We sell suspension for track-day cars and need an adjustable coilover strut for the front axle of one popular hatchback.
The strut carries the corner and also locates the top of the wheel.

1. Volume and cost: 1,500 struts a year, at a factory cost of €600 or less each.
2. Loads: 4,000 N standing and kerb strikes to 12,000 N; 1,500 N sideways at the top mount; 1,500 N along the strut from the anti-roll bar link.
3. Travel: at least 80 mm, buffer included. Spring rate at least 60 N/mm.
4. Ride height adjustable over 20 mm, with the spring neither loose at full droop nor coil-bound at full bump. Camber adjustable by 30 mm of slide at the top.
5. Damping set by hand in separate steps: rebound 12 or more, slow bump 5 or more, fast bump 12 or more. Settings must hold as the oil warms from 20 to 120 °C. Hands reach the tower's top and the space above the knuckle, nothing lower.
6. Size: 600 mm long at most, fully extended. Below the tower, nothing further than 125 mm from the strut's axis. 8 kg at most, filled.
7. Knuckle: split clamp, 62 mm bore, 45 mm tall, 86 mm outside. The link's M10 stud sits 125 mm above the clamp and 62 mm from the axis. Brake hose and sensor cable need support.
8. Tower: flat underside, 125 mm opening, five M8 bolts at 76.5 mm radius, at -17, ±68 and ±116.5° from the camber line. Our brace uses M8 at 52 mm/-13° and 48.5 mm/140°, and M10 at 54.5 mm/39°.
9. Salt, grit and ozone all year. Owners must be able to change spring and mount without opening the damper.
10. The maker is a machining shop that also winds springs. It cannot preset or shot-peen them, and its boring bars reach only four times their diameter.

The designer's answer:

**Where the oil goes when the rod comes in**

1. A 22 mm rod moving 93 mm displaces 380 mm² × 93 mm = 35 cm³ of oil. Nitrogen behind a floating piston takes it up. I want about three times that volume, so that pressure rises only from 8 to about 12 bar.

2. The gas goes in a reservoir beside the strut. Two layouts lose:
   - Gas in line, in the 36 mm working bore: 112 cm³ takes 110 mm, plus a 17 mm piston. Less 15 mm of spare room, the strut grows from 533 to about 645 mm, over the 600 mm limit. A wider bore shortens it, but both bump adjusters would still sit in the foot, inside the knuckle clamp, out of reach.
   - Free gas in the gap between two tubes: that gap holds only about 85 cm³ in all, and the gas would mix with the oil.

3. The reservoir's axis is 75 mm from the strut's. The clamp's 43 mm radius and the barrel's 26 mm leave 6 mm between them. The barrel's outside reaches 101 mm, and the head of the bolt that holds the valve head 109 mm.

**A damper that also guides the wheel**

4. Side load is worst at full droop. The rod's joint is then 184 mm above the bush, so 1,500 N × 184 mm / 1,020 mm³ = 270 MPa in the hollow 42CrMo4 rod. An 18 mm rod with the same 7 mm bore would see about 490 MPa.

5. The outer tube is stainless 304, 52 mm outside and 45 mm inside. Above the clamp its 51 mm foot sees 1,500 × 385 / 5,130 = 113 MPa. Aluminium would save about 0.8 kg, but the welds for oil boss and link tab sit where bending reaches about 85 MPa before the 10 mm oil hole concentrates it. 6061 softened by welding has too little left. The mass limit allows steel.

6. A separate S355 working tube, 36 x 40 mm, stands between a foot piece and the rod guide. At 120 bar it sees 12 × 36 / 4 = 108 MPa. The guide is tightened to 200 N m, which gives about 36 kN at a friction of 0.12. That squeezes the working tube by 0.18 mm. Stainless outgrows it by about 0.13 mm over 100 °C, so it stays clamped.

**A spring that survives the highest perch**

7. The spring has 11 mm wire, 5.5 active coils and 71 N/mm. The car stands (4,000 − 300) / 71 − 12 = 40 mm into the stroke, after gas force and preload.

8. The spring allows the perch −11 to +14 mm. At the bottom 1 mm of preload remains, and a spring wound 2 mm short would already be loose. The tube's thread therefore ends in a shoulder that stops the perch at −8 mm. At the top, full stroke leaves the spring 92 mm long, against 82.5 mm of bare wire when solid. It then carries 119 × 71 = 8,450 N and 1,172 MPa, just inside the 1,176 MPa allowed for preset 2,100 MPa wire. One wound 2 mm long would exceed that, so the free length must be held to 211 mm +0/−3. A 10 mm wire round the same 61.5 mm bore would see about 1,540 MPa at that force. A snap ring on the tube stops the perch at +14 mm, or an owner could wind on and overstrain the spring. It bears only the spanner's push, and comes off to let the perch on.

9. The upper seat meets the foam buffer at 80 mm. The foam is solid on its acetal spacer at 93 mm, before the coils close or the piston reaches the foot.

**Three adjusters that do not disturb each other**

10. Rebound: slow oil passes a needle inside the rod and a check ball; fast oil bends a shim stack. The needle must grow with heat as the rod does, because it is held about 347 mm above its seat. A 304 needle would outgrow the rod by about 0.17 mm over 100 °C, more than three clicks of 0.05 mm. One of 420 stainless would lag behind it by about one click. The needle is therefore made of the rod's own 42CrMo4, zinc-plated against salt.

11. Bump: displaced oil enters the valve head. Slow flow passes a second needle. Fast flow lifts a poppet with 44 mm² of exposed area. Its 81 N/mm spring, pressed 1.2 to 2.2 mm, opens it at 22 to 40 bar.

12. Each adjuster uses one turn. Sprung balls in dimples give 16 rebound, 6 slow-bump and 15 fast-bump clicks.

**A top mount that slides, tilts and comes off**

13. Spring load goes through a thrust bearing, which lets the spring turn with the steering. Rod load goes through a spherical bearing with 8° of tilt. Both sit in one 7075 housing.

14. The housing slides 35 mm in the top plate's window. Four M5 screws at about 6.5 kN each hold 26 kN × 0.15 = 3.9 kN by friction, against 1.5 kN.

15. The rebound adjuster's brass cap is 10.8 mm across, so the M14 top nut passes over it. An 11 mm hexagon holds the rod. Spring and mount come off with the damper sealed.

**What the shop makes**

- Outer and working tubes: cut from drawn tube. The bars cannot reach through, so only the outer tube's mouth is bored.
- Cap, boss and lug: turned. Link tab and hose bracket: laser-cut, with the bracket's small ear folded up. All are stainless and TIG-welded before seals go in.
- Rod: turned from hollow bar, induction-hardened, ground and chromed, with its threads left soft.
- Guide, pistons and valve parts: turned, then drilled where needed, with their fits cut in one chucking.
- Reservoir, knobs and most of the mount: turned or milled aluminium, to save mass, anodised except for the end cap and the floating piston.
- Perch: glass-filled polyamide moulded over a turned aluminium ring. At 1,500 a year this avoids milling eight spanner notches each time, which serves the cost target.
- Boot, buffer and bearing seal: moulded. The seal is CR, for ozone and grease.
- Main spring: wound and coated in-house, preset and peened outside.

**What it buys**

Thrust bearing 51108, spherical bearing GE20, 22 mm bush, seal and wiper, O-rings, guide bands, balls, snap rings and screws. Standard bearings cost less than special ones.

**Order of assembly**

1. Weld the tube's fittings, push on the sleeve, drop in foot piece and working tube.
2. Put collar, top-out ring and guide on the rod, then intake cup, piston, shims and nut. Fit the jet, with a shim picked for 16 clicks, then needle and cap.
3. Insert the rod and tighten the guide.
4. Bolt on the valve head; build its valve and knobs.
5. Fit the barrel, vacuum-fill, set the floating piston, fit the end cap and charge to 8 bar.
6. Add perch, upper stop, spacer, buffer, boot and spring, then mount, top nut and rebound wheel.

**Check against the brief**

Every test below must be passed, and the cost shown to be within €600, before release.

1. Cost: not costed. Standard bearings, drawn tube, laser-cut fittings and the moulded perch serve it.
2. Standing load: met, 40 mm into the stroke. Kerb strikes of 12,000 N: to be tested. Side load: met in static bending, with 270 MPa in the rod against at least 650 MPa for quenched and tempered 42CrMo4, and 113 MPa in the tube against 205 MPa for 304. Fatigue isn't shown: the rod's notched 14 mm pin must be worked out, and the tube at its welded oil hole is to be tested. Link load: met statically, 1,500 × 36 / 900 = 60 MPa at the tab's weld against the same 205 MPa, but the load reverses, so the weld's life is still to be calculated.
3. Travel: met, 93 mm. Rate: met, 71 N/mm.
4. Height: met, 22 mm between the stops, with 12 − 8 = 4 mm of preload left at the lowest setting. Camber: met, 35 mm, but at one end the clamp clears an M8 brace bolt's head by about 0.2 mm, less than the 0.25 mm play in the clamp's holes. The window must end 3 mm sooner, which leaves 32 mm; until then that bolt takes no washer.
5. Steps: met, 16, 6 and 15. Access: met, with one knob above the tower and two at least 67 mm above the clamp. Turning by hand: to be tested, estimated at 0.4 N m for the stiffest knob. Hot settings: to be tested; the rebound needle is of the rod's own steel and grows with it.
6. Length: met, 539 mm. Reach: met, 110 mm at the top plate's rim with the camber at one end. Mass: planned at 6 kg dry, but the drawn volumes come to about 6.7 kg with the spring counted as wire; to be weighed, with room for 0.3 kg of oil and a tenth over, 6.7 × 1.1 + 0.3 = 7.7 kg.
7. Knuckle, link and hose: met, with 47 mm of full-diameter sleeve.
8. Tower and brace: met, with a 124 mm crown in the 125 mm opening.
9. Corrosion and grit: to be tested. Spring and mount change: met.
10. Maker's limits: met, with presetting and peening sent out.

Weak spots, of which the first two stay open:
- On the highest perch the spring has no stress to spare, and its life in repeated full strokes is finite. Ordinary wire would take a set. A break at speed could cost the driver control, so its life must be proven in full strokes at the highest perch. If it falls short, the coil must be wider, for which the rate has room.
- The buffer is short and abrupt, and the upper seat brushes the boot at full stroke, so the boot's top fold must shrink from 56 to 54 mm.
- The poppet's wide land lets its pressure fall somewhat after opening.
- The fast-bump knob's set screw bears on a 2 mm brass wall and must be tightened lightly.
- Some edges on tube, plate, sleeve and head, and two slivers on the perch ring, come off the machine sharp, and the shop deburrs them by hand.

design.py (build123d, millimetres) builds the pieces and their assembly, and ends with product, the parts list, where each made piece names the folder of its shop programs. Its other words: bodies: what moves as one, the first standing still; joins: how the copies of a body hold; joints: a tree, each at 0 in the pose drawn; stops: copies that meet at the end of a range; followers: pushed along until they touch; springs: their two ends; order: each copy with the way it comes from, and how far; show: about six seconds of the product at work; stands: false if it is held, hung or bolted down; mounted: what a wall, door or bench holds; part_of: the larger machine; carries: the load of its use; yearly: how many are made in a year; spec: the ratings, loads, sizes and flows of such a product; turn: leaves its place by turning; lead: screwed in along its way. Part 1 of 2:

FILE: design.py
"""Three-way adjustable coilover strut with a piggyback reservoir, fully extended, adjusters at mid range."""
from math import cos, radians, sin, sqrt, tan

from build123d import *


# Every ..._AT is a height along the strut, from the tip of its foot. Every ..._ANGLE runs round it, from the reservoir.
EDGE = 0.3  # turned edges are broken by this
FIT, SLIP = 0.05, 0.1  # taken off a shaft that runs, and off one that only locates
CORD, GLAND, GLAND_W = 2, 3, 3  # the large O-rings: cord, groove's diameter under the bore, groove's width
LEAD_IN, LEAD_IN_R = 20, 0.5  # an O-ring's lead-in to ISO 3601-2: its angle, and its blend into the sealing face

# Body
TUBE_D, FOOT_D, TUBE_BORE = 52, 51, 45
TUBE_AT, STEP_AT, TUBE_TOP = 15, 122.5, 307
LEAD, FLANK, THREAD_DEPTH, TUBE_TIP = 2, 30, 1, 0.6  # trapezoidal thread Tr 52 x 2; the tip is the groove's floor
RUNOUT_AT, THREAD_AT, THREAD_TOP, NECK_D = 229.5, 234, 286, 49.8  # the runout's shoulder stops the perch ring at its lowest
GUIDE_M, GUIDE_PITCH, GUIDE_THREAD_AT, MOUTH_D, MOUTH_AT = 46, 1, 282, 47, 299
SLEEVE_D, SLEEVE_TIP_D, SLEEVE_AT, SLEEVE_L, SLEEVE_TAPER, SLIT = 62, 54, 24.5, 70, 18, 9  # for a 62 mm knuckle clamp
LUG_D, LUG_H, LUG_ANGLE = 6, 4, 83
TAB_T, TAB_AT, TAB_W, TAB_ANGLE = 6, 173, 30, 112
EYE, EYE_D, LINK_HOLE, LINK_SINK, LINK_CONE = (46, 36), 26, 10.5, 23, 120  # for the M10 stud of the anti-roll bar link
BRACKET_T, BRACKET_AT, BRACKET_ANGLE = 2, 201.5, 15
EAR_X, EAR_Y, EAR_W, EAR_H = 39, 19, 5, 6.5
BRACKET_HOLES = [(31, -25, 5), (37, -3.5, 4.5), (35, 13, 7.5), (31, 35, 5)]

# Damper
BORE, WORK_D, WORK_AT, WORK_L = 36, 40, 26, 255
FOOT_AT, FOOT_SPIGOT, FOOT_PORT = 18, 30, 5
GUIDE_AT, GUIDE_L, GUIDE_THREAD_Z, GUIDE_RING_Z, DRAIN_D, DRAIN_R = 275, 35, (9, 19.5), 27, 2, 20.2
BUSH_D, BUSH_L, SEAL_D, SEAL_Z, SEAL_L, WIPER_L, ROD_CLEAR = 25, 20, 28, 23.5, 5.5, 4, 22.3
BUSH_STOP_D, DRAIN_Z = 23.5, (BUSH_L + SEAL_Z) / 2  # the shoulder between bush and seal; the drain leaves from its middle
SPANNER_D, SPANNER_R, SPANNER_DEPTH, SPANNER_HOLES = 4, 18.5, 4, 4  # for 200 N m, which keeps the working tube clamped when hot
ROD_D, ROD_BORE, PIN_D, PIN_PITCH, PIN_ROOT = 22, 7, 14, 1.5, 0.8
STROKE, BUMP_GIVE = 93, 13  # the last of the stroke presses the bump stop's foam solid
ROD_AT, PISTON_AT, MOUNT_SHOULDER, ROD_TOP, ROD_THREAD_L, TOP_THREAD_L = 159, 184, 468, 518, 21, 24
NOSE_D, NOSE_L, HEX_FLATS, HEX_L, HEX_RUNOUT = 12, 9, 11, 6.5, 3  # an 11 mm spanner holds the rod against its nuts
BYPASS_D, COLLAR_T, TOP_OUT_D, TOP_OUT_BORE, TOP_OUT_L = 3, 2, 32, 21.5, 8
COLLAR_AT = GUIDE_AT - TOP_OUT_L - COLLAR_T
PISTON_D, PISTON_L, BAND_L, BAND_T, PORT_D, PORT_R, PORTS, INLET_DEPTH = 35.2, 16, 10, 1.5, 5, 12.5, 5, 2.5
SHIM_T, SHIM_DS, SHIM_BORE, HUB_D, SHIM_LIFT, LIMITER_L = 0.3, (32, 32, 30, 27), 14.1, 18, 0.15, 4  # rebound: 1.9 to 2.6 kN at 0.5 m/s
INTAKE_T, INTAKE_LIFT, INTAKE_ROOM, INTAKE_HUB_L, INTAKE_CUP_D = 0.8, 1, 13, 16, 28
INTAKE_AT, LIMITER_AT = PISTON_AT + PISTON_L, PISTON_AT - len(SHIM_DS) * SHIM_T
PISTON_SHOULDER = INTAKE_AT + INTAKE_HUB_L
BYPASS_AT = PISTON_SHOULDER + 5
JET_M, JET_PITCH, JET_D, JET_FLATS, JET_HEAD, JET_L = 8, 1, 14, 12, 17, 27
JET_SHIM = 1  # picked for each rod, so that the needle has one turn from seat to stop
JET_BORE, JET_ROOM, JET_SEAT, JET_OUTLET_Z, PLUG_M, PLUG_L, CHECK_BALL = 3, 5, 15, 11, 6, 6, 4
JET_AT, JET_CONE = ROD_AT - JET_SHIM - JET_HEAD, (JET_ROOM - JET_BORE) / 2 / tan(radians(59))
CHECK_BALL_AT = JET_AT + JET_SEAT - sqrt(CHECK_BALL**2 - JET_BORE**2) / 2
NEEDLE_D, NEEDLE_STOP_D, NEEDLE_M, NEEDLE_PITCH, NEEDLE_CONE, STEM_D, WHEEL_L = 6, 5.5, 5, 0.8, 20, 4, 8
CAP_M, CAP_PITCH, CAP_TAPPED, ROD_GLAND, ROD_GLAND_AT, ROD_GLAND_L = 9, 0.75, 8, 7.6, ROD_TOP - 12.5, 1.5
CLICK_CAP_D, CLICK_CAP_HEAD, CLICK_CAP_FLATS, CLICK_CAP_FLATS_L, CLICK_CAP_NOSE, CLICK_CAP_GUIDE = 10.8, 6.5, 10, 4.5, 4.2, 8
CLICK_CAP_AT, CLICK_CAP_TOP = ROD_GLAND_AT + ROD_GLAND_L, ROD_TOP + CLICK_CAP_HEAD

# Clicks: a sprung ball at each knob drops into a ring of dimples; each knob has one turn
REBOUND_DIMPLES, LOW_DIMPLES, HIGH_DIMPLES = 16, 6, 15
CLICK_BALL, POCKET_D, POCKET_L, DIMPLE_D, DIMPLE_CONE, KNOB_GAP, CLICK_R, HIGH_CLICK_R = 3, 3.1, 6.5, 2, 120, 0.5, 9.5, 19
CAP_DIMPLE_D, CAP_CLICK_R = 1.5, 4.3
BALL_OFF, CAP_BALL_OFF = ((CLICK_BALL / sin(radians(DIMPLE_CONE / 2)) - d / tan(radians(DIMPLE_CONE / 2))) / 2 for d in (DIMPLE_D, CAP_DIMPLE_D))
WHEEL_AT = CLICK_CAP_TOP + KNOB_GAP + CAP_BALL_OFF - BALL_OFF

# Reservoir
OFFSET, BOSS_AT, BOSS_D, BOSS_NECK_D, BOSS_CONE = 75, 137, 26, 21, (31, 34)
POST_D, POST_MOUTH, POST_TOP, POST_RING_Z, POST_EYE, OIL_D, BANJO_M = 22, 23.6, 19, 2.5, 15, 10, 8
CAN_D, WAIST_D, CAN_BORE, BARREL_AT, SEAM_AT, HEAD_TOP = 52, 50, 45, 12.5, 123, 161
WAIST, FLUTES, FLUTE_D, FLUTE_DEPTH = (18.5, 79.5), (7.5, 11.7, 15.9, 82.5, 86.7, 90.9), 3, 0.9
PAD_W, PAD_DROP, PAD_STEP, FLAT_RISE, FLAT_L, HEAD_CHAMFER = 27, 24, 2, 25, 17, 1.7
HEAD_AT, CAN_M, CAN_PITCH, CAN_THREAD_L, HEAD_RING_Z = 104, 47, 1, 10, 2
END_AT, END_TIP_D, END_D, END_CONE, END_FACE_AT = -5.5, 17, 37.5, 11.5, 13
SNAP_AT, SNAP_T, SNAP_D, END_SEAT, END_TOP, END_ROOM, END_FLOOR_AT = 14.5, 1.5, 47.2, 46, 24.5, 33.5, 12
END_STEP_D, END_MOUTH = 41, 40  # the snap ring, squeezed into the bore, passes over the step
GAS_M, GAS_SINK_D, GAS_SINK, GAS_WASHER_T = 5, 9.2, 6, 1
PELLET_D, PELLET_L, PELLET_ROOM, PELLET_LIP, PELLET_AT = 10, 4, 9.5, 8, 7  # a hollow needle charges the nitrogen through it
FLOAT_AT, FLOAT_L, FLOAT_RING_Z, FLOAT_BAND_Z, FLOAT_BAND_L = 79, 17, 3, 9, 6  # 13 cm3 of spare oil lie above it
FLOAT_ROOM, FLOAT_POCKET, FLOAT_WALL, FLOAT_CROWN = 39, 19, 1.5, 2
GOLD_D, GOLD_L, GOLD_ANGLE, SCALLOPS, SCALLOP_R, SCALLOP_DEPTH, SCALLOP_L = 46, 9, 8, 6, 10, 2.5, 5.5
KNOB_D, KNOB_L, KNOB_ANGLE, LOBES, HOLLOW_R, HOLLOW_DEPTH = 28, 8.5, 19, 6, 4, 2.7
GOLD_AT, HIGH_CLICK_ANGLE = HEAD_TOP + KNOB_GAP, GOLD_ANGLE + 4 * 360 / HIGH_DIMPLES
KNOB_AT = GOLD_AT + GOLD_L + KNOB_GAP

# Compression valve
VALVE_M, VALVE_PITCH, VALVE_AT, VALVE_L, VALVE_WEB, VALVE_BORE, VALVE_ROOM = 32, 1, 110, 11, 5, 12.5, 27
RETURN_D, RETURN_R, RETURN_PORTS, RETURN_LIFT, POPPET_D, POPPET_L, POPPET_LIFT = 3.5, 11, 6, 1, 17, 3, 1
SHAFT_D, SHAFT_AT, SHAFT_TOP, JOURNAL_D, JOURNAL_AT = 10, 90, 168, 11, 155
E_CLIP_D, E_CLIP_Z, VALVE_SPRING_AT = 8, 2, 94
RETURN_SPRING, RETURN_SPRING_AT = (23.5, 18.5, 3), VALVE_AT + VALVE_L + SHIM_T  # outside, bore, fitted length
HIGH_M, HIGH_PITCH, HIGH_THREAD_AT, HIGH_THREAD_TOP, JOURNAL_RING_AT, JOURNAL_GLAND = 14, 1, 146, 153, 157, 13.4  # a left-hand thread: clockwise is firmer
LOW_M, LOW_PITCH, LOW_THREAD_L, LOW_BORE, LOW_SEAT_D, LOW_SEAT_AT, LOW_INLET_AT, LOW_NECK = 7, 0.5, 9, 6, 4.2, 122, 126, 17
LOW_RING_AT, LOW_GLAND = 148, 4.3
GOLD_SCREW, GOLD_SCREW_Z, GOLD_SCREW_ANGLE, KNOB_SCREW, KNOB_SCREW_Z, KNOB_SCREW_ANGLE = 4, 3.5, 240, 3, 3.5, 240
POPPET_AT = VALVE_AT + VALVE_L - VALVE_WEB - POPPET_L

# Perch, boot and springs
PERCH_AT, PERCH_D, PERCH_L, CASTLE_D, CASTLE_L, PERCH_ANGLE = 236, 82, 15, 76, 7, 16
NOTCHES, NOTCH_W, NOTCH_DEPTH, RIB, DRAFT = 8, 12, 6.5, 1.7, 1
RING_Z, RING_HUB, RING_D, RING_T, RING_TIP, RING_PLAY, LOCK_M, LOCK_ANGLE = 1.5, 57, 75, 6, 0.9, 0.4, 4, 180
SPIGOT_D, RING_SPIGOT_L, PERCH_TRAVEL = 59, 5, (-8, 14)  # between these stops the spring neither comes loose nor closes
STOP_AT, STOP_D, STOP_T = PERCH_AT + PERCH_L + RING_SPIGOT_L + PERCH_TRAVEL[1], 55, 2  # the snap ring that stops the perch at its highest
BOOT_AT, BOOT_D, BOOT_SKIRT, BOOT_WALL, FOLDS, FOLD_PITCH, FOLD_DEPTH, BOOT_NECK_D, BOOT_L = 277, 56, 33, 1.3, 7, 5.3, 3.5, 52, 75
BUMP_D, BUMP_L, BUMP_HEAD, BUMP_WAIST, BUMP_NOSE, BOOT_BEAD, BOOT_GROOVE = 50, 20, 5, 42, 38, 50.6, 5
BUMP_CAP_D, BUMP_CAP_L, BUMP_CAP_ROOM, BUMP_CAP_ROOF, VENT_D = 44, 38.5, 32, 6, 3
BUMP_AT, SPRING_AT, SPRING_TOP, SPRING_ANGLE = GUIDE_AT + GUIDE_L + BUMP_CAP_L, PERCH_AT + PERCH_L, 450, 125
# wire, outside, active coils, free length, fitted length
MAIN_SPRING = (11, 83.5, 5.5, 211, SPRING_TOP - SPRING_AT)
VALVE_SPRING = (2.8, 16.5, 3, 20.7, POPPET_AT - VALVE_SPRING_AT)  # opens at 22 to 40 bar, as the gold knob is set
INTAKE_SPRING = (1.6, 24.5, 3, 16.5, INTAKE_ROOM)
CLICK_SPRING = (0.4, 2.8, 5, 6, 4.7)
CHECK_SPRING = (0.35, 4, 5, 8, 6.6)

# Top mount
SEAT_D, SEAT_T, SEAT_SPIGOT_L, SEAT_BORE = 79, 2.5, 11, 31
SEAT_BACK_D, SKIRT_AT = 66, SPRING_TOP + SEAT_T - 0.7  # the seal's skirt presses on the seat
THRUST_AT, THRUST = 455, (40, 60, 13)  # thrust ball bearing 51108
JOINT_AT, JOINT, JOINT_INNER_L, JOINT_BALL, JOINT_TILT, SPACER_T = 479, (20, 35, 12), 16, 29, 8, 3  # spherical bearing GE20
JOINT_NUT_M, JOINT_NUT_PITCH, JOINT_NUT_AT, JOINT_NUT_D, JOINT_NUT_BORE, SLOTS, SLOT_W, SLOT_DEPTH = 38, 1, 460, 35.5, 29, 4, 5, 2
HUB_TOP, HUB_BORE, HUB_LIP, HUB_RING_AT, HUB_GLAND, HUB_GLAND_W = 467.3, 36.5, 36, 463, 33, 2.5
ROOF_AT, JOINT_FOOT = THRUST_AT + THRUST[2], JOINT_AT - JOINT[2] / 2
HOUSING_D, HOUSING_FOOT, HOUSING_AT, HOUSING_NECK, HOUSING_BLEND, GAITER_SEAT = 74, 459, 463, 60, (473, 481), 68
PLATE_AT, PLATE_D, PLATE_T, PLATE_CENTRE, CAMBER_ANGLE = 490, 178, 9, (14, 4), -56
WINDOW_W, WINDOW_R, WINDOW_REBATE, HOLE_CHAMFER, CAMBER = 42, 5.5, 2, 0.5, 35
CROWN_D, CROWN_T, BLOCK_L, NUT_ROOM, CLAMP, CLAMP_M, CLAMP_PITCH, CLAMP_THREAD_L = 124, 6, 14, 32, (46, 56, 10), 5, 31, 13
CLAMP_BORE, CLAMP_PILOT = 30, 4.2  # the bore passes the top nut's 21 mm socket
TOWER_M, TOWER_R, TOWER_ANGLES = 8, 76.5, (-17, 68, -68, 116.5, -116.5)  # the tower's five M8 bolts
BRACE_HOLES = [(52, -13, 8), (48.5, 140, 8), (54.5, 39, 10)]  # radius, angle, thread
CLAMP_AT, CLAMP_HOLE = PLATE_AT + PLATE_T + CROWN_T, CLAMP_M + 0.5

UP, FLIP = (Align.CENTER, Align.CENTER, Align.MIN), Rot(180, 0, 0)


def turned(*rows):
    """Revolves a half section. A row is (diameter, height); a third figure is that corner's chamfer, a fourth its radius."""
    points = [Vector(d / 2, z) for d, z, *_ in rows]
    with BuildSketch(Plane.XZ) as half:
        Polygon(*points, align=None)
        for i, (d, z, *corner) in enumerate(rows):
            before, after = points[i] - points[i - 1], points[(i + 1) % len(rows)] - points[i]
            square = d > 0 and abs(before.dot(after)) < 1e-6 and before.cross(after).Z > 0
            vertex = half.vertices().sort_by_distance(points[i])[0]
            if len(corner) == 2:
                fillet(vertex, corner[1])
            elif size := corner[0] if corner else EDGE * square:
                chamfer(vertex, size)
    return revolve(half.sketch, Axis.Z)


def groove(inner, outer, z, width):
    with BuildSketch(Plane.XZ) as half:
        with Locations((inner / 2, z)):
            Rectangle((outer - inner) / 2, width, align=Align.MIN)
    revolve(half.sketch, Axis.Z, mode=Mode.SUBTRACT)


def gland(bore, z):
    groove(bore - GLAND, bore, z, GLAND_W)


def lead_in(wide, narrow):
    """The length of a lead-in between two diameters."""
    return (wide - narrow) / 2 / tan(radians(LEAD_IN))


def radial(z, angle=0, out=0):
    """A plane that looks outward from the axis."""
    way = Vector(cos(radians(angle)), sin(radians(angle)))
    return Plane(origin=way * out + Vector(0, 0, z), x_dir=(0, 0, 1), z_dir=way)


def cross_hole(d, z, angle=0, start=0):
    with Locations(radial(z, angle, start)):
        Cylinder(d / 2, 50, align=UP, mode=Mode.SUBTRACT)


def trapezoid_thread(floor_d, mouth_d, tip, z, turns):
    """Cuts a right-hand helical groove whose middle starts at z, on +x."""
    mouth = tip + abs(mouth_d - floor_d) * tan(radians(FLANK / 2))
    with BuildSketch(Plane.XZ) as section:
        Polygon((floor_d / 2, -tip / 2), (mouth_d / 2, -mouth / 2), (mouth_d / 2, mouth / 2), (floor_d / 2, tip / 2), align=None)
    one_turn = Solid.sweep(section.sketch.face(), Edge.make_helix(LEAD, LEAD, floor_d / 2), is_frenet=True)
    for first in (0, 1):  # every other turn at once
        add([one_turn.moved(Pos(0, 0, z + k * LEAD)) for k in range(first, turns, 2)], mode=Mode.SUBTRACT, clean=False)


def dimples(radius, count, d=DIMPLE_D):
    with PolarLocations(radius, count):
        Cone(d / 2, 0, d / 2 / tan(radians(DIMPLE_CONE / 2)), align=UP, mode=Mode.SUBTRACT)


def click_pocket(radius, mouth):
    with Locations((radius, 0, mouth)):
        Hole(POCKET_D / 2, POCKET_L)


def ring(outer, inner, length, slit=0):
    with BuildPart() as piece:
        with BuildSketch():
            Circle(outer / 2)
            Circle(inner / 2, mode=Mode.SUBTRACT)
            if slit:
                Rectangle(outer, slit, align=(Align.MAX, Align.CENTER), mode=Mode.SUBTRACT)
        extrude(amount=length)
    return piece.part


# Body


def tube_blank():
    step, top, mouth, inner = (z - TUBE_AT for z in (STEP_AT, TUBE_TOP, MOUTH_AT, GUIDE_THREAD_AT))
    with BuildPart() as tube:
        turned((TUBE_BORE, 0), (FOOT_D, 0), (FOOT_D, step), (TUBE_D, step + 0.5), (TUBE_D, THREAD_TOP - TUBE_AT - 1),
               (NECK_D, THREAD_TOP - TUBE_AT), (NECK_D, top), (MOUTH_D, top, 0.5), (MOUTH_D, mouth + 0.5), (GUIDE_M, mouth),
               (GUIDE_M, inner), (TUBE_BORE, inner, 0))
        groove(NECK_D, TUBE_D, RUNOUT_AT - TUBE_AT, THREAD_AT - RUNOUT_AT)
        groove(NECK_D, TUBE_D, BOOT_AT - 1 - TUBE_AT, BOOT_GROOVE)  # for the boot's bead
        groove(NECK_D, TUBE_D, STOP_AT - 0.1 - TUBE_AT, STOP_T + 0.1)  # for the perch's upper stop
    return tube.part


def make_outer_tube():
    with BuildPart() as tube:
        add(tube_blank())
        cross_hole(OIL_D, BOSS_AT - TUBE_AT)
        trapezoid_thread(TUBE_D - 2 * THREAD_DEPTH, TUBE_D + 0.4, TUBE_TIP, THREAD_AT - TUBE_AT - LEAD / 2, (THREAD_TOP - THREAD_AT) // LEAD + 1)
    return tube.part


def make_bottom_cap():
    with BuildPart() as cap:
        turned((0, 0), (12, 0, 0, 8), (25, 6.5, 0, 12), (FOOT_D, 10.5, 0, 4), (FOOT_D, TUBE_AT), (TUBE_BORE - SLIP, TUBE_AT),
               (TUBE_BORE - SLIP, FOOT_AT), (FOOT_SPIGOT, FOOT_AT), (FOOT_SPIGOT, FOOT_AT - 4), (0, FOOT_AT - 4))
    return cap.part


def boss_blank():
    saddle, neck, body = (r - OFFSET for r in (sqrt(TUBE_D**2 - BOSS_NECK_D**2) / 2 - 0.5, *BOSS_CONE))
    with BuildPart() as boss:
        turned((OIL_D, saddle, 0), (BOSS_NECK_D, saddle, 0), (BOSS_NECK_D, neck), (BOSS_D, body), (BOSS_D, -PAD_DROP), (POST_D - FIT, -PAD_DROP),
               (POST_D - FIT, POST_TOP, 1), (BANJO_M, POST_TOP), (BANJO_M, 0, 0), (OIL_D, 0))
        gland(POST_D, POST_RING_Z - PAD_DROP)
    return boss.part


def make_boss():
    """Its origin is on the reservoir's axis. The post is the banjo that carries the valve head and feeds it."""
    with BuildPart() as boss:
        add(boss_blank())
        with BuildSketch(Plane.YZ):
            Circle(POST_EYE / 2)
            with Locations((0, -OFFSET)):
                Circle(TUBE_D / 2)
        extrude(amount=BOSS_D, both=True, mode=Mode.SUBTRACT)
    return boss.part


def make_lug():
    with BuildPart() as lug:
        turned((0, 0), (LUG_D, 0, 0), (LUG_D, LUG_H, 0.8), (0, LUG_H))
    return lug.part


def make_link_tab():
    x, y = EYE
    top, under = y + EYE_D / 2, y - EYE_D / 2
    with BuildPart() as tab:
        with BuildSketch() as outline:
            with BuildLine():
                Polyline((x, top), (16.5, top), (0, 20), (0, 0), (TAB_W, 0), (TAB_W, under), (x, under))
                ThreePointArc((x, under), (x + EYE_D / 2, y), (x, top))
            make_face()
            for corner, radius in (((16.5, top), 18), ((0, 20), 12), ((TAB_W, under), 9)):
                fillet(outline.vertices().sort_by_distance(corner)[0], radius)
        extrude(amount=TAB_T, dir=(0, 0, 1))
        with Locations((x, y, 0)), Locations(FLIP):
            CounterSinkHole(LINK_HOLE / 2, LINK_SINK / 2, counter_sink_angle=LINK_CONE)
    return tab.part

def bracket_outline():
    with BuildSketch() as outline:
        Polygon((21, -16), (24, -32), (31, -32), (31, -30), (34, -30), (34, -32), (38, -32), (38, -11), (EAR_X + EAR_W, -8),
                (EAR_X + EAR_W, EAR_Y), (EAR_X - 2, EAR_Y), (EAR_X - 2, 43), (33, 43), (33, 41), (30, 41), (30, 43), (25, 41), (21, 16), align=None)
        fillet(outline.vertices().filter_by(lambda v: v.Y != EAR_Y), 0.8)
        Circle(TUBE_D / 2, mode=Mode.SUBTRACT)
        for x, y, d in BRACKET_HOLES:
            with Locations((x, y)):
                Circle(d / 2, mode=Mode.SUBTRACT)
    return outline.sketch

def make_hose_bracket():
    with BuildPart() as bracket:
        extrude(bracket_outline(), BRACKET_T, dir=(0, 0, 1))
        with BuildSketch(Plane.YZ.offset(EAR_X)) as ear:  # keeps the hose clip from turning
            Polygon((EAR_Y, 0), (EAR_Y + 5, 0), (EAR_Y + 5, EAR_H), (EAR_Y + 3, EAR_H), (EAR_Y + 3, BRACKET_T), (EAR_Y, BRACKET_T), align=None)
            fillet(ear.vertices().sort_by_distance((EAR_Y + 3, BRACKET_T))[0], BRACKET_T)
            fillet(ear.vertices().sort_by_distance((EAR_Y + 5, 0))[0], 2 * BRACKET_T)
        extrude(amount=EAR_W, dir=(1, 0, 0))
    return bracket.part


def make_sleeve():
    bore = FOOT_D - 0.09  # sprung onto the foot
    with BuildPart() as sleeve:
        turned((bore, 0), (SLEEVE_TIP_D, 0), (SLEEVE_D, SLEEVE_TAPER, 0, 40), (SLEEVE_D, SLEEVE_L, 0.5), (bore, SLEEVE_L, 0.8))
        Box(SLEEVE_D, SLIT, SLEEVE_L, align=(Align.MIN, Align.CENTER, Align.MIN), mode=Mode.SUBTRACT)
    return sleeve.part


# Damper


def make_foot_piece():
    body = WORK_AT - FOOT_AT
    with BuildPart() as foot:
        turned((22, -3), (FOOT_SPIGOT - SLIP, -3), (FOOT_SPIGOT - SLIP, 0), (WORK_D, 0), (WORK_D, body), (BORE - SLIP, body),
               (BORE - SLIP, body + 4, 0.8), (22, body + 4))
        for angle in range(0, 360, 90):
            cross_hole(FOOT_PORT, body / 2, angle)
    return foot.part


def make_working_tube():
    with BuildPart() as tube:
        turned((BORE, 0, 0.5), (WORK_D, 0), (WORK_D, WORK_L), (BORE, WORK_L, 0.5))
    return tube.part


def make_rod_guide():
    """Oil that passes the bush drains to the outer tube, so the seal is spared the rebound pressure. A shoulder holds the bush against it."""
    shoulder, land, room = WORK_AT + WORK_L - GUIDE_AT, MOUTH_AT + 1 - GUIDE_AT, SEAL_Z + SEAL_L
    start, end = GUIDE_THREAD_Z
    with BuildPart() as guide:
        turned((BUSH_D, 0, 0.6), (BORE - SLIP, 0, 0.8), (BORE - SLIP, shoulder), (GUIDE_M - 2, shoulder), (GUIDE_M - 2, start - 1),
               (GUIDE_M, start), (GUIDE_M, land), (MOUTH_D - SLIP, land, 0), (MOUTH_D - SLIP, GUIDE_L), (SEAL_D, GUIDE_L),
               (SEAL_D, GUIDE_L - WIPER_L), (ROD_CLEAR, GUIDE_L - WIPER_L), (ROD_CLEAR, room, 0.1), (BUSH_STOP_D, room),
               (BUSH_STOP_D, BUSH_L, 0), (BUSH_D, BUSH_L))
        groove(BUSH_STOP_D, SEAL_D, SEAL_Z, SEAL_L)
        groove(GUIDE_M - 1.6, MOUTH_D, end, land - end)
        gland(MOUTH_D, GUIDE_RING_Z)
        cross_hole(DRAIN_D, DRAIN_Z)
        with Locations((DRAIN_R, 0, 0)):
            Cylinder(DRAIN_D / 2, DRAIN_Z, align=UP, mode=Mode.SUBTRACT)
        with Locations((0, 0, GUIDE_L)), PolarLocations(SPANNER_R, SPANNER_HOLES):
            Hole(SPANNER_D / 2, SPANNER_DEPTH)
    return guide.part


def rod_blank(pin=PIN_D - FIT):
    low, high, top, ring_seat = (z - ROD_AT for z in (PISTON_SHOULDER, MOUNT_SHOULDER, ROD_TOP, ROD_GLAND_AT))
    nose, shaft = top - NOSE_L, ROD_D - SLIP  # the chrome takes up half the shaft's play
    tapped, pilot = top - CAP_TAPPED, CAP_M - CAP_PITCH
    with BuildPart() as rod:
        turned((JET_M, 0), (PIN_D, 0, 1), (PIN_D, ROD_THREAD_L), (pin, ROD_THREAD_L + 1), (pin, low, 0, PIN_ROOT), (shaft, low), (shaft, high, 0.8),
               (pin, high), (pin, nose - TOP_THREAD_L - 1), (PIN_D, nose - TOP_THREAD_L), (PIN_D, nose - 1), (NOSE_D, nose), (NOSE_D, top),
               (CAP_M, top), (CAP_M, tapped), (pilot, tapped, 0), (pilot, tapped - 1.5), (ROD_GLAND, tapped - 2.5), (ROD_GLAND, ring_seat),
               (ROD_BORE, ring_seat, 0), (ROD_BORE, 12, 0), (JET_M, 12))
    return rod.part


def make_piston_rod():
    with BuildPart() as rod:
        add(rod_blank())
        with BuildSketch(Plane.XZ) as flat, Locations((HEX_FLATS / 2, ROD_TOP - ROD_AT - HEX_L - HEX_RUNOUT)):
            RectangleRounded(3 * HEX_RUNOUT, HEX_L + 3 * HEX_RUNOUT, HEX_RUNOUT, align=Align.MIN)
        cut = extrude(flat.sketch, NOSE_D / 2, both=True, mode=Mode.PRIVATE)
        with PolarLocations(0, 6, 30):
            add(cut, mode=Mode.SUBTRACT)
        for angle in (0, 180):
            cross_hole(BYPASS_D, BYPASS_AT - ROD_AT, angle)
    return rod.part


def make_piston():
    """Half the ports are shut by the shims below, half by the intake plate above. Each is fed through a slot in the other face."""
    with BuildPart() as piston:
        turned((PIN_D, 0), (PISTON_D, 0), (PISTON_D, PISTON_L), (PIN_D, PISTON_L))
        groove(BORE - 2 * BAND_T, BORE, (PISTON_L - BAND_L) / 2, BAND_L)
        with PolarLocations(PORT_R, 2 * PORTS):
            Hole(PORT_D / 2)
        for z, start in ((0, 0), (PISTON_L - INLET_DEPTH, 180 / PORTS)):
            with Locations((0, 0, z)), PolarLocations(PORT_R, PORTS, start):
                Box(BORE, PORT_D, INLET_DEPTH, align=(Align.MIN, Align.CENTER, Align.MIN), mode=Mode.SUBTRACT)
    return piston.part


def make_large_shim():
    return ring(SHIM_DS[0], SHIM_BORE, SHIM_T)


def make_middle_shim():
    return ring(SHIM_DS[-2], SHIM_BORE, SHIM_T)


def make_small_shim():
    return ring(SHIM_DS[-1], SHIM_BORE, SHIM_T)


def make_limiter():
    """The shims bend over its hub until they meet its rim."""
    with BuildPart() as limiter:
        turned((PIN_D, 0, 0), (HUB_D, 0), (HUB_D + 1, SHIM_LIFT), (SHIM_DS[-1], SHIM_LIFT, 0), (SHIM_DS[-1], LIMITER_L), (PIN_D, LIMITER_L))
    return limiter.part


def make_intake_plate():
    """It lifts at half a bar, so the rod side stays full in a bump, and the reservoir's valve does the damping."""
    return ring(SHIM_DS[0], HUB_D + 0.3, INTAKE_T)


def make_intake_cup():
    """Its hub guides and stops the plate, and its underside seats the spring. Its sleeve braces the rod's pin and carries the top-out ring."""
    stop, seat = INTAKE_T + INTAKE_LIFT, INTAKE_T + INTAKE_ROOM
    bypass, top = BYPASS_AT - INTAKE_AT, COLLAR_AT - INTAKE_AT
    with BuildPart() as cup:
        turned((PIN_D, 0, 0), (HUB_D, 0, 0), (HUB_D, stop), (20.5, stop, 0), (20.5, seat), (INTAKE_CUP_D, seat), (INTAKE_CUP_D, top), (ROD_D, top),
               (ROD_D, INTAKE_HUB_L), (PIN_D, INTAKE_HUB_L, PIN_ROOT + 0.2))
        groove(ROD_D, ROD_D + 2, bypass - BYPASS_D, 2 * BYPASS_D)  # joins its holes to the rod's, however it is turned
        for angle in (0, 180):
            cross_hole(BYPASS_D, bypass, angle)
    return cup.part


def make_top_out_ring():
    return ring(TOP_OUT_D, TOP_OUT_BORE, TOP_OUT_L)


def make_rebound_jet():
    """The needle seats on top of its bore, the check ball underneath."""
    with BuildPart() as jet:
        turned((PLUG_M, 0), (JET_D, 0), (JET_D, JET_HEAD), (JET_M, JET_HEAD), (JET_M, JET_L, 0.7), (JET_BORE, JET_L, 0),
               (JET_BORE, JET_SEAT), (JET_ROOM, JET_SEAT - JET_CONE), (JET_ROOM, PLUG_L + 1.5, 0), (PLUG_M, PLUG_L + 1.5))
        groove(JET_M - 1.4, JET_M, JET_HEAD, 2)
        Box(JET_D + 1, JET_FLATS, JET_L, align=UP, mode=Mode.INTERSECT)
        for angle in (90, 270):
            cross_hole(JET_BORE, JET_OUTLET_Z, angle)
    return jet.part


def needle_tip(seat, body, length):
    """The rows of a needle's cone and neck. The cone has the seat's diameter at height 0."""
    slope = 2 * tan(radians(NEEDLE_CONE))
    return (0, -1 / slope), (seat - 1, -1 / slope), (seat + 0.8, 0.8 / slope), (seat + 0.8, length), (body, length + 1)


REBOUND_AT, LOW_AT = JET_AT + JET_L + NEEDLE_PITCH / 2, LOW_SEAT_AT + LOW_PITCH / 2  # each needle is half a turn off its seat
REBOUND_STOP, LOW_STOP = CLICK_CAP_AT + CLICK_CAP_GUIDE - NEEDLE_PITCH / 2 - REBOUND_AT, SHAFT_TOP - LOW_PITCH / 2 - LOW_AT


def make_rebound_needle():
    """A cone leads the O-ring over the shoulder that stops it in the click cap."""
    stop, stem, top = REBOUND_STOP, WHEEL_AT - REBOUND_AT, WHEEL_AT + WHEEL_L - REBOUND_AT
    with BuildPart() as needle:
        turned(*needle_tip(JET_BORE, NEEDLE_D, 6), (NEEDLE_D, stop - lead_in(NEEDLE_D, NEEDLE_STOP_D), 0, LEAD_IN_R), (NEEDLE_STOP_D, stop),
               (NEEDLE_M, stop), (NEEDLE_M, stem - 0.5), (STEM_D - FIT, stem), (STEM_D - FIT, top), (0, top))
        groove(STEM_D - 0.1, NEEDLE_M, stop, 1.5)
    return needle.part


def make_click_cap():
    """Screwed into the rod, it shuts in the needle and its O-ring. The top nut and the mount pass over it."""
    neck, top, nose = ROD_TOP - CLICK_CAP_AT, CLICK_CAP_TOP - CLICK_CAP_AT, ROD_GLAND - FIT
    with BuildPart() as cap:
        turned((NEEDLE_D + SLIP, 0, 0), (nose, 0, 0), (nose, CLICK_CAP_NOSE), (CAP_M, CLICK_CAP_NOSE + 0.7), (CAP_M, neck), (CLICK_CAP_D, neck, 0),
               (CLICK_CAP_D, top, 0.2), (NEEDLE_M, top), (NEEDLE_M, CLICK_CAP_GUIDE, 0), (NEEDLE_D + SLIP, CLICK_CAP_GUIDE))
        groove(CAP_M - 1.1, CAP_M, neck - 1.5, 1.5)
        with Locations((0, 0, neck)), GridLocations(0, CLICK_CAP_FLATS + 4, 1, 2):
            Box(CLICK_CAP_D, 4, CLICK_CAP_FLATS_L, align=UP, mode=Mode.SUBTRACT)
        with Locations(Pos(0, 0, top) * FLIP):
            dimples(CAP_CLICK_R, REBOUND_DIMPLES, CAP_DIMPLE_D)
    return cap.part


def knob_outline():
    with BuildSketch() as outline:
        Circle(KNOB_D / 2)
        with PolarLocations(KNOB_D / 2 - HOLLOW_DEPTH + HOLLOW_R, LOBES, 180 / LOBES):
            Circle(HOLLOW_R, mode=Mode.SUBTRACT)
        fillet(outline.vertices().filter_by(lambda v: abs(v.Y) > 0.1), 2.5)
    return outline.sketch


def lobed_knob(length):
    with BuildPart() as knob:
        extrude(knob_outline(), length)
        Hole(STEM_D / 2)
        cross_hole(KNOB_SCREW, KNOB_SCREW_Z, KNOB_SCREW_ANGLE)
    return knob.part


def make_rebound_wheel():
    with BuildPart() as wheel:
        add(lobed_knob(WHEEL_L))
        click_pocket(CAP_CLICK_R, 0)
    return wheel.part


# Reservoir


def head_outline():
    """Round, with two tangents that run out to the pad for the boss."""
    corner = Vector(-PAD_DROP, PAD_W / 2)
    lean = sqrt(corner.length**2 - CAN_D**2 / 4)
    touch = (corner * CAN_D / 2 + Vector(corner.Y, -corner.X) * lean) * CAN_D / 2 / corner.length**2
    with BuildSketch() as outline:
        with BuildLine():
            ThreePointArc((touch.X, -touch.Y), (CAN_D / 2, 0), touch)
            Polyline(touch, corner, (corner.X, -corner.Y), (touch.X, -touch.Y))
        make_face()
    return outline.sketch


def head_blank():
    seam, top, floor = SEAM_AT - HEAD_AT, HEAD_TOP - HEAD_AT, VALVE_AT + VALVE_L - HEAD_AT
    room, post, stop = floor + SHIM_T + RETURN_LIFT, BOSS_AT + POST_D / 2 - HEAD_AT, JOURNAL_AT + HIGH_PITCH / 2 - HEAD_AT
    spring_seat = RETURN_SPRING_AT + RETURN_SPRING[-1] - HEAD_AT
    with BuildPart() as head:
        turned((VALVE_M, 0), (CAN_BORE - SLIP, 0, 0.8), (CAN_BORE - SLIP, seam - CAN_THREAD_L), (CAN_M, seam - CAN_THREAD_L + 1), (CAN_M, seam),
               (CAN_D + 4, seam, 0), (CAN_D + 4, top - HEAD_CHAMFER, 0), (CAN_D, top - HEAD_CHAMFER), (CAN_D - 2 * HEAD_CHAMFER, top),
               (JOURNAL_D, top), (JOURNAL_D, stop, 0), (HIGH_M - HIGH_PITCH, stop), (HIGH_M - HIGH_PITCH, stop - 1.7, 0), (HIGH_M, stop - 1.7),
               (HIGH_M, post, 0), (POST_EYE, post), (POST_EYE, spring_seat, 0), (VALVE_ROOM - 3, spring_seat), (VALVE_ROOM - 3, room, 0), (VALVE_ROOM, room),
               (VALVE_ROOM, floor), (VALVE_M, floor))
        gland(CAN_BORE, HEAD_RING_Z)
        groove(CAN_M - 1.6, CAN_M, seam - 2, 2)
        groove(VALVE_M, VALVE_M + 0.6, floor - 2, 2)
        groove(JOURNAL_D, JOURNAL_GLAND, JOURNAL_RING_AT - HEAD_AT, 2)
    return head.part


def make_valve_head():
    post, top = BOSS_AT - HEAD_AT, HEAD_TOP - HEAD_AT
    with BuildPart() as head:
        add(head_blank())
        extrude(head_outline(), top, dir=(0, 0, 1), mode=Mode.INTERSECT)
        with Locations(radial(post, 180, PAD_DROP - PAD_STEP)), GridLocations(0, PAD_W + 10, 1, 2):  # the pad stands out as a rib
            Box(2 * top, 10, PAD_STEP, align=UP, mode=Mode.SUBTRACT)
        with Locations(radial(post, 180, PAD_DROP)):  # the cone leads the post's O-ring in
            CounterSinkHole(POST_D / 2, POST_MOUTH / 2, PAD_DROP + POST_TOP + 1, counter_sink_angle=60)
        with Locations(radial(post, 0, FLAT_RISE)):
            Box(FLAT_L, CAN_D, 2, align=UP, mode=Mode.SUBTRACT)
        cross_hole(BANJO_M + 0.4, post)
        with Locations(Rot(0, 0, HIGH_CLICK_ANGLE)):
            click_pocket(HIGH_CLICK_R, top)
    return head.part


def barrel_blank():
    """One cone leads the end cap's O-ring into the mouth, another out of the snap ring's groove. The groove's loaded wall is square."""
    length, seat = SEAM_AT - BARREL_AT, END_TOP - 0.8 - BARREL_AT
    thread = length - CAN_THREAD_L - 1
    lip, snap, cone = SNAP_AT - BARREL_AT - 0.1, SNAP_AT + SNAP_T - BARREL_AT, lead_in(SNAP_D, END_SEAT)
    mouth = (END_SEAT, snap + cone, 0, LEAD_IN_R), (SNAP_D, snap), (SNAP_D, lip), (END_SEAT, lip, 0), (END_SEAT, cone, 0, LEAD_IN_R), (SNAP_D, 0, 0, EDGE)
    with BuildPart() as barrel:
        turned((CAN_BORE, seat + 1), (END_SEAT, seat), *mouth, (CAN_D, 0, 0.5), (CAN_D, WAIST[0], 0, 2), (WAIST_D, WAIST[0] + 2.5, 0, 5), (WAIST_D, WAIST[1] - 2.5, 0, 5),
               (CAN_D, WAIST[1], 0, 2), (CAN_D, length), (CAN_M, length), (CAN_M, thread), (CAN_M - 1, thread), (CAN_BORE, thread - 1.5))
        groove(CAN_M, CAN_M + 0.6, thread, 2)
    return barrel.part


def make_barrel():
    with BuildPart() as barrel:
        add(barrel_blank())
        with Locations(*[(0, 0, z) for z in FLUTES]):
            Torus(CAN_D / 2 - FLUTE_DEPTH + FLUTE_D / 2, FLUTE_D / 2, mode=Mode.SUBTRACT)
    return barrel.part


END_RING_Z = SNAP_AT + SNAP_T + 2.5 - END_AT


def make_end_cap():
    face, shoulder, top, floor, pellet = (z - END_AT for z in (END_FACE_AT, SNAP_AT + SNAP_T, END_TOP, END_FLOOR_AT, PELLET_AT))
    with BuildPart() as cap:
        turned((GAS_SINK_D, 0), (END_TIP_D, 0), (END_D, END_CONE), (END_D, face), (END_STEP_D, face), (END_STEP_D, shoulder), (END_SEAT - SLIP, shoulder, 0),
               (END_SEAT - SLIP, top - 0.7), (END_SEAT - SLIP - 0.7, top), (END_MOUTH, top), (END_MOUTH, END_RING_Z), (END_ROOM, END_RING_Z),
               (END_ROOM, floor), (PELLET_LIP, floor), (PELLET_LIP, pellet), (GAS_M, pellet, 0), (GAS_M, GAS_SINK, 0), (GAS_SINK_D, GAS_SINK))
        groove(PELLET_LIP, PELLET_ROOM, pellet, PELLET_L)
        gland(END_SEAT, END_RING_Z)
    return cap.part


def make_gas_pellet():
    with BuildPart() as pellet:
        Cylinder(PELLET_D / 2, PELLET_L, align=UP)
    return pellet.part


def make_high_speed_knob():
    with BuildPart() as knob:
        turned((JOURNAL_D, 0), (GOLD_D, 0), (GOLD_D, GOLD_L), (STEM_D + 0.2, GOLD_L), (STEM_D + 0.2, SHAFT_TOP - GOLD_AT, 0), (JOURNAL_D, SHAFT_TOP - GOLD_AT))
        with Locations((0, 0, GOLD_L)), PolarLocations(GOLD_D / 2 - SCALLOP_DEPTH + SCALLOP_R, SCALLOPS, 180 / SCALLOPS):
            Hole(SCALLOP_R, SCALLOP_L)
        dimples(HIGH_CLICK_R, HIGH_DIMPLES)
        with Locations(Rot(0, 0, KNOB_ANGLE - GOLD_ANGLE)):
            click_pocket(CLICK_R, GOLD_L)
        cross_hole(GOLD_SCREW, GOLD_SCREW_Z, GOLD_SCREW_ANGLE)
    return knob.part


def make_low_speed_knob():
    with BuildPart() as knob:
        add(lobed_knob(KNOB_L))
        dimples(CLICK_R, LOW_DIMPLES)
    return knob.part

# Inside the reservoir


def make_floating_piston():
    """The pocket clears the valve's spring; the gas fills the hollow round it."""
    with BuildPart() as piston:
        turned((0, 0), (CAN_BORE - 0.3, 0, 0.6), (CAN_BORE - 0.3, FLOAT_L, 0.6), (FLOAT_POCKET, FLOAT_L), (FLOAT_POCKET, FLOAT_WALL), (0, FLOAT_WALL))
        gland(CAN_BORE, FLOAT_RING_Z)
        groove(CAN_BORE - 2 * BAND_T, CAN_BORE, FLOAT_BAND_Z, FLOAT_BAND_L)
        groove(FLOAT_POCKET + 2 * FLOAT_WALL, FLOAT_ROOM, 0, FLOAT_L - FLOAT_CROWN)
    return piston.part


def make_valve_seat():
    with BuildPart() as seat:
        turned((VALVE_ROOM, 0), (VALVE_M, 0, 0.7), (VALVE_M, VALVE_L - 2.7), (VALVE_M - 1.4, VALVE_L - 2), (VALVE_M - 1.4, VALVE_L),
               (VALVE_BORE, VALVE_L), (VALVE_BORE, VALVE_L - VALVE_WEB, 0), (VALVE_ROOM, VALVE_L - VALVE_WEB))
        with PolarLocations(RETURN_R, RETURN_PORTS):  # they also take the pin spanner
            Hole(RETURN_D / 2)
    return seat.part


def make_return_shim():
    """The oil on its way back lifts it at half a bar; a wave spring shuts it."""
    return ring(VALVE_ROOM - 0.4, 2 * RETURN_R - RETURN_D - 1.5, SHIM_T)


def make_poppet():
    with BuildPart() as poppet:
        turned((SHAFT_D, 0), (POPPET_D, 0), (POPPET_D, POPPET_L), (SHAFT_D, POPPET_L))
    return poppet.part


def make_preload_shaft():
    """Screwed outward, it draws its clip against the poppet's spring. The low-speed flow runs through it; a cone leads the needle's O-ring in."""
    start, end, stop, top, seat = (z - SHAFT_AT for z in (HIGH_THREAD_AT, HIGH_THREAD_TOP, JOURNAL_AT, SHAFT_TOP, LOW_SEAT_AT))
    thread, pilot = top - LOW_THREAD_L - 1, LOW_M - LOW_PITCH
    with BuildPart() as shaft:
        turned((LOW_SEAT_D, 0), (SHAFT_D - FIT, 0), (SHAFT_D - FIT, start),
               (HIGH_M, start, 0.7), (HIGH_M, end - 0.7), (HIGH_M - 1.4, end), (HIGH_M - 1.4, stop, 0), (JOURNAL_D - FIT, stop), (JOURNAL_D - FIT, top, 0.6),
               (LOW_M, top), (LOW_M, thread), (pilot, thread, 0), (pilot, thread - 1.5), (LOW_BORE, thread - 2.5), (LOW_BORE, seat), (LOW_SEAT_D, seat, 0))
        groove(E_CLIP_D, SHAFT_D, E_CLIP_Z, 1.1)  # for an E-clip DIN 6799
        for angle in (0, 180):
            cross_hole(BYPASS_D, LOW_INLET_AT - SHAFT_AT, angle)
    return shaft.part


def make_low_speed_needle():
    stop, top = LOW_STOP, KNOB_AT + KNOB_L - LOW_AT
    thread = stop - LOW_THREAD_L + 1
    with BuildPart() as needle:
        turned(*needle_tip(LOW_SEAT_D, LOW_BORE - FIT, LOW_NECK), (LOW_BORE - FIT, thread), (LOW_M, thread + 0.5), (LOW_M, stop, 0.5),
               (STEM_D - FIT, stop), (STEM_D - FIT, top), (0, top))
        groove(LOW_GLAND, LOW_BORE, LOW_RING_AT - LOW_AT, 1.5)
    return needle.part


# Perch, boot and springs


def ring_blank():
    under, face = PERCH_L - RING_T - RING_Z, PERCH_L - RING_Z
    bore = TUBE_D - 2 * THREAD_DEPTH + RING_PLAY
    with BuildPart() as piece:
        turned((bore, 0), (RING_HUB, 0, 0), (RING_HUB, under, 0, 1), (RING_D, under, 0, 0.8), (RING_D, face, 0), (SPIGOT_D, face),
               (SPIGOT_D, face + RING_SPIGOT_L, 0.8), (bore, face + RING_SPIGOT_L))
        groove(RING_HUB - 1.6, RING_HUB, 2.5, 2)  # keys the moulding; the knurled rim drives it
    return piece.part


LOCK_Z = PERCH_L - RING_T / 2
RING_PHASE = (THREAD_AT + LEAD * PERCH_ANGLE / 360 - PERCH_AT - RING_Z) % LEAD - LEAD  # its groove meets the tube's crest


def make_perch_ring():
    with BuildPart() as piece:
        add(ring_blank())
        trapezoid_thread(TUBE_D + RING_PLAY, TUBE_D - 2 * THREAD_DEPTH, RING_TIP, RING_PHASE, (PERCH_L + RING_SPIGOT_L) // LEAD + 1)
        cross_hole(LOCK_M, LOCK_Z - RING_Z, LOCK_ANGLE)
    return piece.part


def perch_body():
    """The moulding, before the ring's room and the lock screw's hole are taken out."""
    lean = 2 * tan(radians(DRAFT))
    centre = CASTLE_D / 2 - NOTCH_DEPTH + NOTCH_W / 2
    with BuildPart() as perch:
        turned((TUBE_D + 1.2, 0, 0), (CASTLE_D - CASTLE_L * lean, 0), (CASTLE_D, CASTLE_L, 0, 0.5), (PERCH_D - (PERCH_L - CASTLE_L) * lean, CASTLE_L, 0, 0.8),
               (PERCH_D, PERCH_L, 0), (TUBE_D + 1.2, PERCH_L, 0))
        with BuildSketch() as pockets:
            Circle(CASTLE_D / 2 - RIB)
            Circle(RING_HUB / 2 + RIB, mode=Mode.SUBTRACT)
            with PolarLocations(centre, NOTCHES):
                Circle(NOTCH_W / 2 + RIB, mode=Mode.SUBTRACT)
            with PolarLocations(CASTLE_D / 2, NOTCHES, 180 / NOTCHES):
                Rectangle(CASTLE_D / 2, RIB, mode=Mode.SUBTRACT)
            fillet(pockets.vertices(), 0.7)
        cores = extrude(amount=CASTLE_L, taper=DRAFT, mode=Mode.PRIVATE)
        add([core.fillet(0.45, core.edges().group_by(Axis.Z)[-1]) for core in cores.solids()], mode=Mode.SUBTRACT)
        with PolarLocations(centre, NOTCHES):  # for the hook spanner
            Cone(NOTCH_W / 2, (NOTCH_W - CASTLE_L * lean) / 2, CASTLE_L, align=UP, mode=Mode.SUBTRACT)
    return perch.part


def make_perch():
    with BuildPart() as perch:
        add(perch_body())
        add(ring_blank().moved(Pos(0, 0, RING_Z)), mode=Mode.SUBTRACT)
        cross_hole(LOCK_M + 0.5, LOCK_Z, LOCK_ANGLE)
    return perch.part


def boot_skin(inset):
    """The rows of the boot's outside, or of its inside, from skirt to neck."""
    crest, root = BOOT_D - 2 * inset, BOOT_D - 2 * inset - 2 * FOLD_DEPTH
    flat = 0.75 - inset * 0.35
    rows = [(crest, 0), (crest, BOOT_SKIRT - inset * 0.35)]
    for k in range(FOLDS):
        z = BOOT_SKIRT + k * FOLD_PITCH - 0.75
        rows += [(root, z + FOLD_PITCH / 2 - 0.8 + flat), (root, z + FOLD_PITCH / 2 + 0.8 - flat), (crest, z + FOLD_PITCH - flat), (crest, z + FOLD_PITCH + flat)]
    return rows + [(BOOT_NECK_D - 2 * inset, rows[-1][1] + 1.5), (BOOT_NECK_D - 2 * inset, BOOT_L - inset)]


def make_dust_boot():
    with BuildPart() as boot:
        bead = (BOOT_D - 2 * BOOT_WALL, 5), (BOOT_BEAD, 2.5), (BOOT_BEAD, 0, 0)  # snaps into the tube's groove
        turned(*boot_skin(0), (BUMP_WAIST, BOOT_L, 0), (BUMP_WAIST, BOOT_L - BOOT_WALL, 0), *boot_skin(BOOT_WALL)[:0:-1], *bead)
    return boot.part


def make_bump_cap():
    """It bridges the wiper, and is so long that the foam is solid before the spring is overstrained. Dirt leaves by its vents."""
    with BuildPart() as cap:
        turned((BUMP_CAP_ROOM, 0), (BUMP_CAP_D, 0), (BUMP_CAP_D, BUMP_CAP_L), (ROD_D + 0.6, BUMP_CAP_L), (ROD_D + 0.6, BUMP_CAP_ROOF), (BUMP_CAP_ROOM, BUMP_CAP_ROOF))
        for angle in (0, 180):
            cross_hole(VENT_D, BUMP_CAP_ROOF / 2, angle)
    return cap.part


def make_bump_stop():
    lip = BOOT_AT + BOOT_L - BUMP_AT  # the boot's lip lies in a groove under the head
    with BuildPart() as stop:
        turned((ROD_D + 0.5, 0, 0), (BUMP_WAIST + 3, 0, 0, 2), (BUMP_WAIST + 3, lip - BOOT_WALL, 0), (BUMP_WAIST, lip - BOOT_WALL), (BUMP_WAIST, lip),
               (BUMP_D, lip, 0, 1), (BUMP_D, lip + BUMP_HEAD, 0, 3), (BUMP_NOSE + 1, lip + BUMP_HEAD, 0, 2), (BUMP_NOSE, BUMP_L, 0, 1.5), (ROD_D + 0.5, BUMP_L, 0))
    return stop.part


def coil(wire, outer, active, free, fitted):
    return ring(outer, outer - 2 * wire, fitted)


def make_main_spring():
    return coil(*MAIN_SPRING)


def make_valve_spring():
    return coil(*VALVE_SPRING)


def make_intake_spring():
    return coil(*INTAKE_SPRING)


def make_click_spring():
    return coil(*CLICK_SPRING)


def make_check_spring():
    return coil(*CHECK_SPRING)


# Top mount


def make_upper_seat():
    """Its hub snaps over the joint nut's O-ring, which seals the thrust bearing's inner side and keeps it together when the spring is off."""
    back, floor, hub = (z - SPRING_TOP for z in (THRUST_AT, JOINT_NUT_AT - 0.5, HUB_TOP))
    with BuildPart() as seat:
        turned((SPIGOT_D - 4, -SEAT_SPIGOT_L), (SPIGOT_D, -SEAT_SPIGOT_L, 0.6), (SPIGOT_D, 0), (SEAT_D, 0), (SEAT_D, SEAT_T), (SEAT_BACK_D, SEAT_T),
               (SEAT_BACK_D, back), (THRUST[0] - FIT, back), (THRUST[0] - FIT, hub), (HUB_LIP + 1, hub), (HUB_LIP, hub - 1), (HUB_LIP, floor),
               (SEAT_BORE, floor), (SEAT_BORE, -1.5), (BUMP_NOSE, -1.5), (SPIGOT_D - 4, -6))
        groove(HUB_LIP, HUB_BORE, HUB_RING_AT - 1 - SPRING_TOP, HUB_GLAND_W + 1)
    return seat.part


def make_bearing_seal():
    """Grips the housing's spigot; its skirt runs on the upper seat."""
    top, grip = HOUSING_AT - SKIRT_AT, HOUSING_FOOT - SKIRT_AT
    with BuildPart() as seal:
        turned((GAITER_SEAT, 0, 0), (HOUSING_D - 3, 0), (HOUSING_D - 1.5, grip - 1, 0, 1), (HOUSING_D + 1, grip, 0, 1), (HOUSING_D + 1.2, top, 0, 0.6),
               (GAITER_SEAT - 1.5, top, 0), (GAITER_SEAT - 1.5, grip), (GAITER_SEAT, grip - 1))
    return seal.part


def housing_blank():
    rim, wide, narrow, face, roof, foot = (z - HOUSING_FOOT for z in (HOUSING_AT, *HOUSING_BLEND, PLATE_AT, ROOF_AT, JOINT_FOOT))
    shoulder = foot + JOINT[2]
    with BuildPart() as housing:
        turned((THRUST[1] + 0.5, 0), (GAITER_SEAT, 0, 0.6), (GAITER_SEAT, rim), (HOUSING_D, rim), (HOUSING_D, wide, 0, 4), (HOUSING_NECK, narrow - 1, 0, 6),
               (HOUSING_NECK, face + BLOCK_L), (NUT_ROOM, face + BLOCK_L), (NUT_ROOM, shoulder), (JOINT[1], shoulder), (JOINT[1], foot + 2),
               (JOINT_NUT_M, foot + 2), (JOINT_NUT_M, roof), (THRUST[1], roof), (THRUST[1], roof - 4), (THRUST[1] + 0.5, roof - 5))
        groove(JOINT_NUT_M, JOINT_NUT_M + 0.6, foot, 2)
    return housing.part


def block_outline():
    return RectangleRounded(WINDOW_W, WINDOW_W - 0.2, WINDOW_R + 0.5, mode=Mode.PRIVATE)
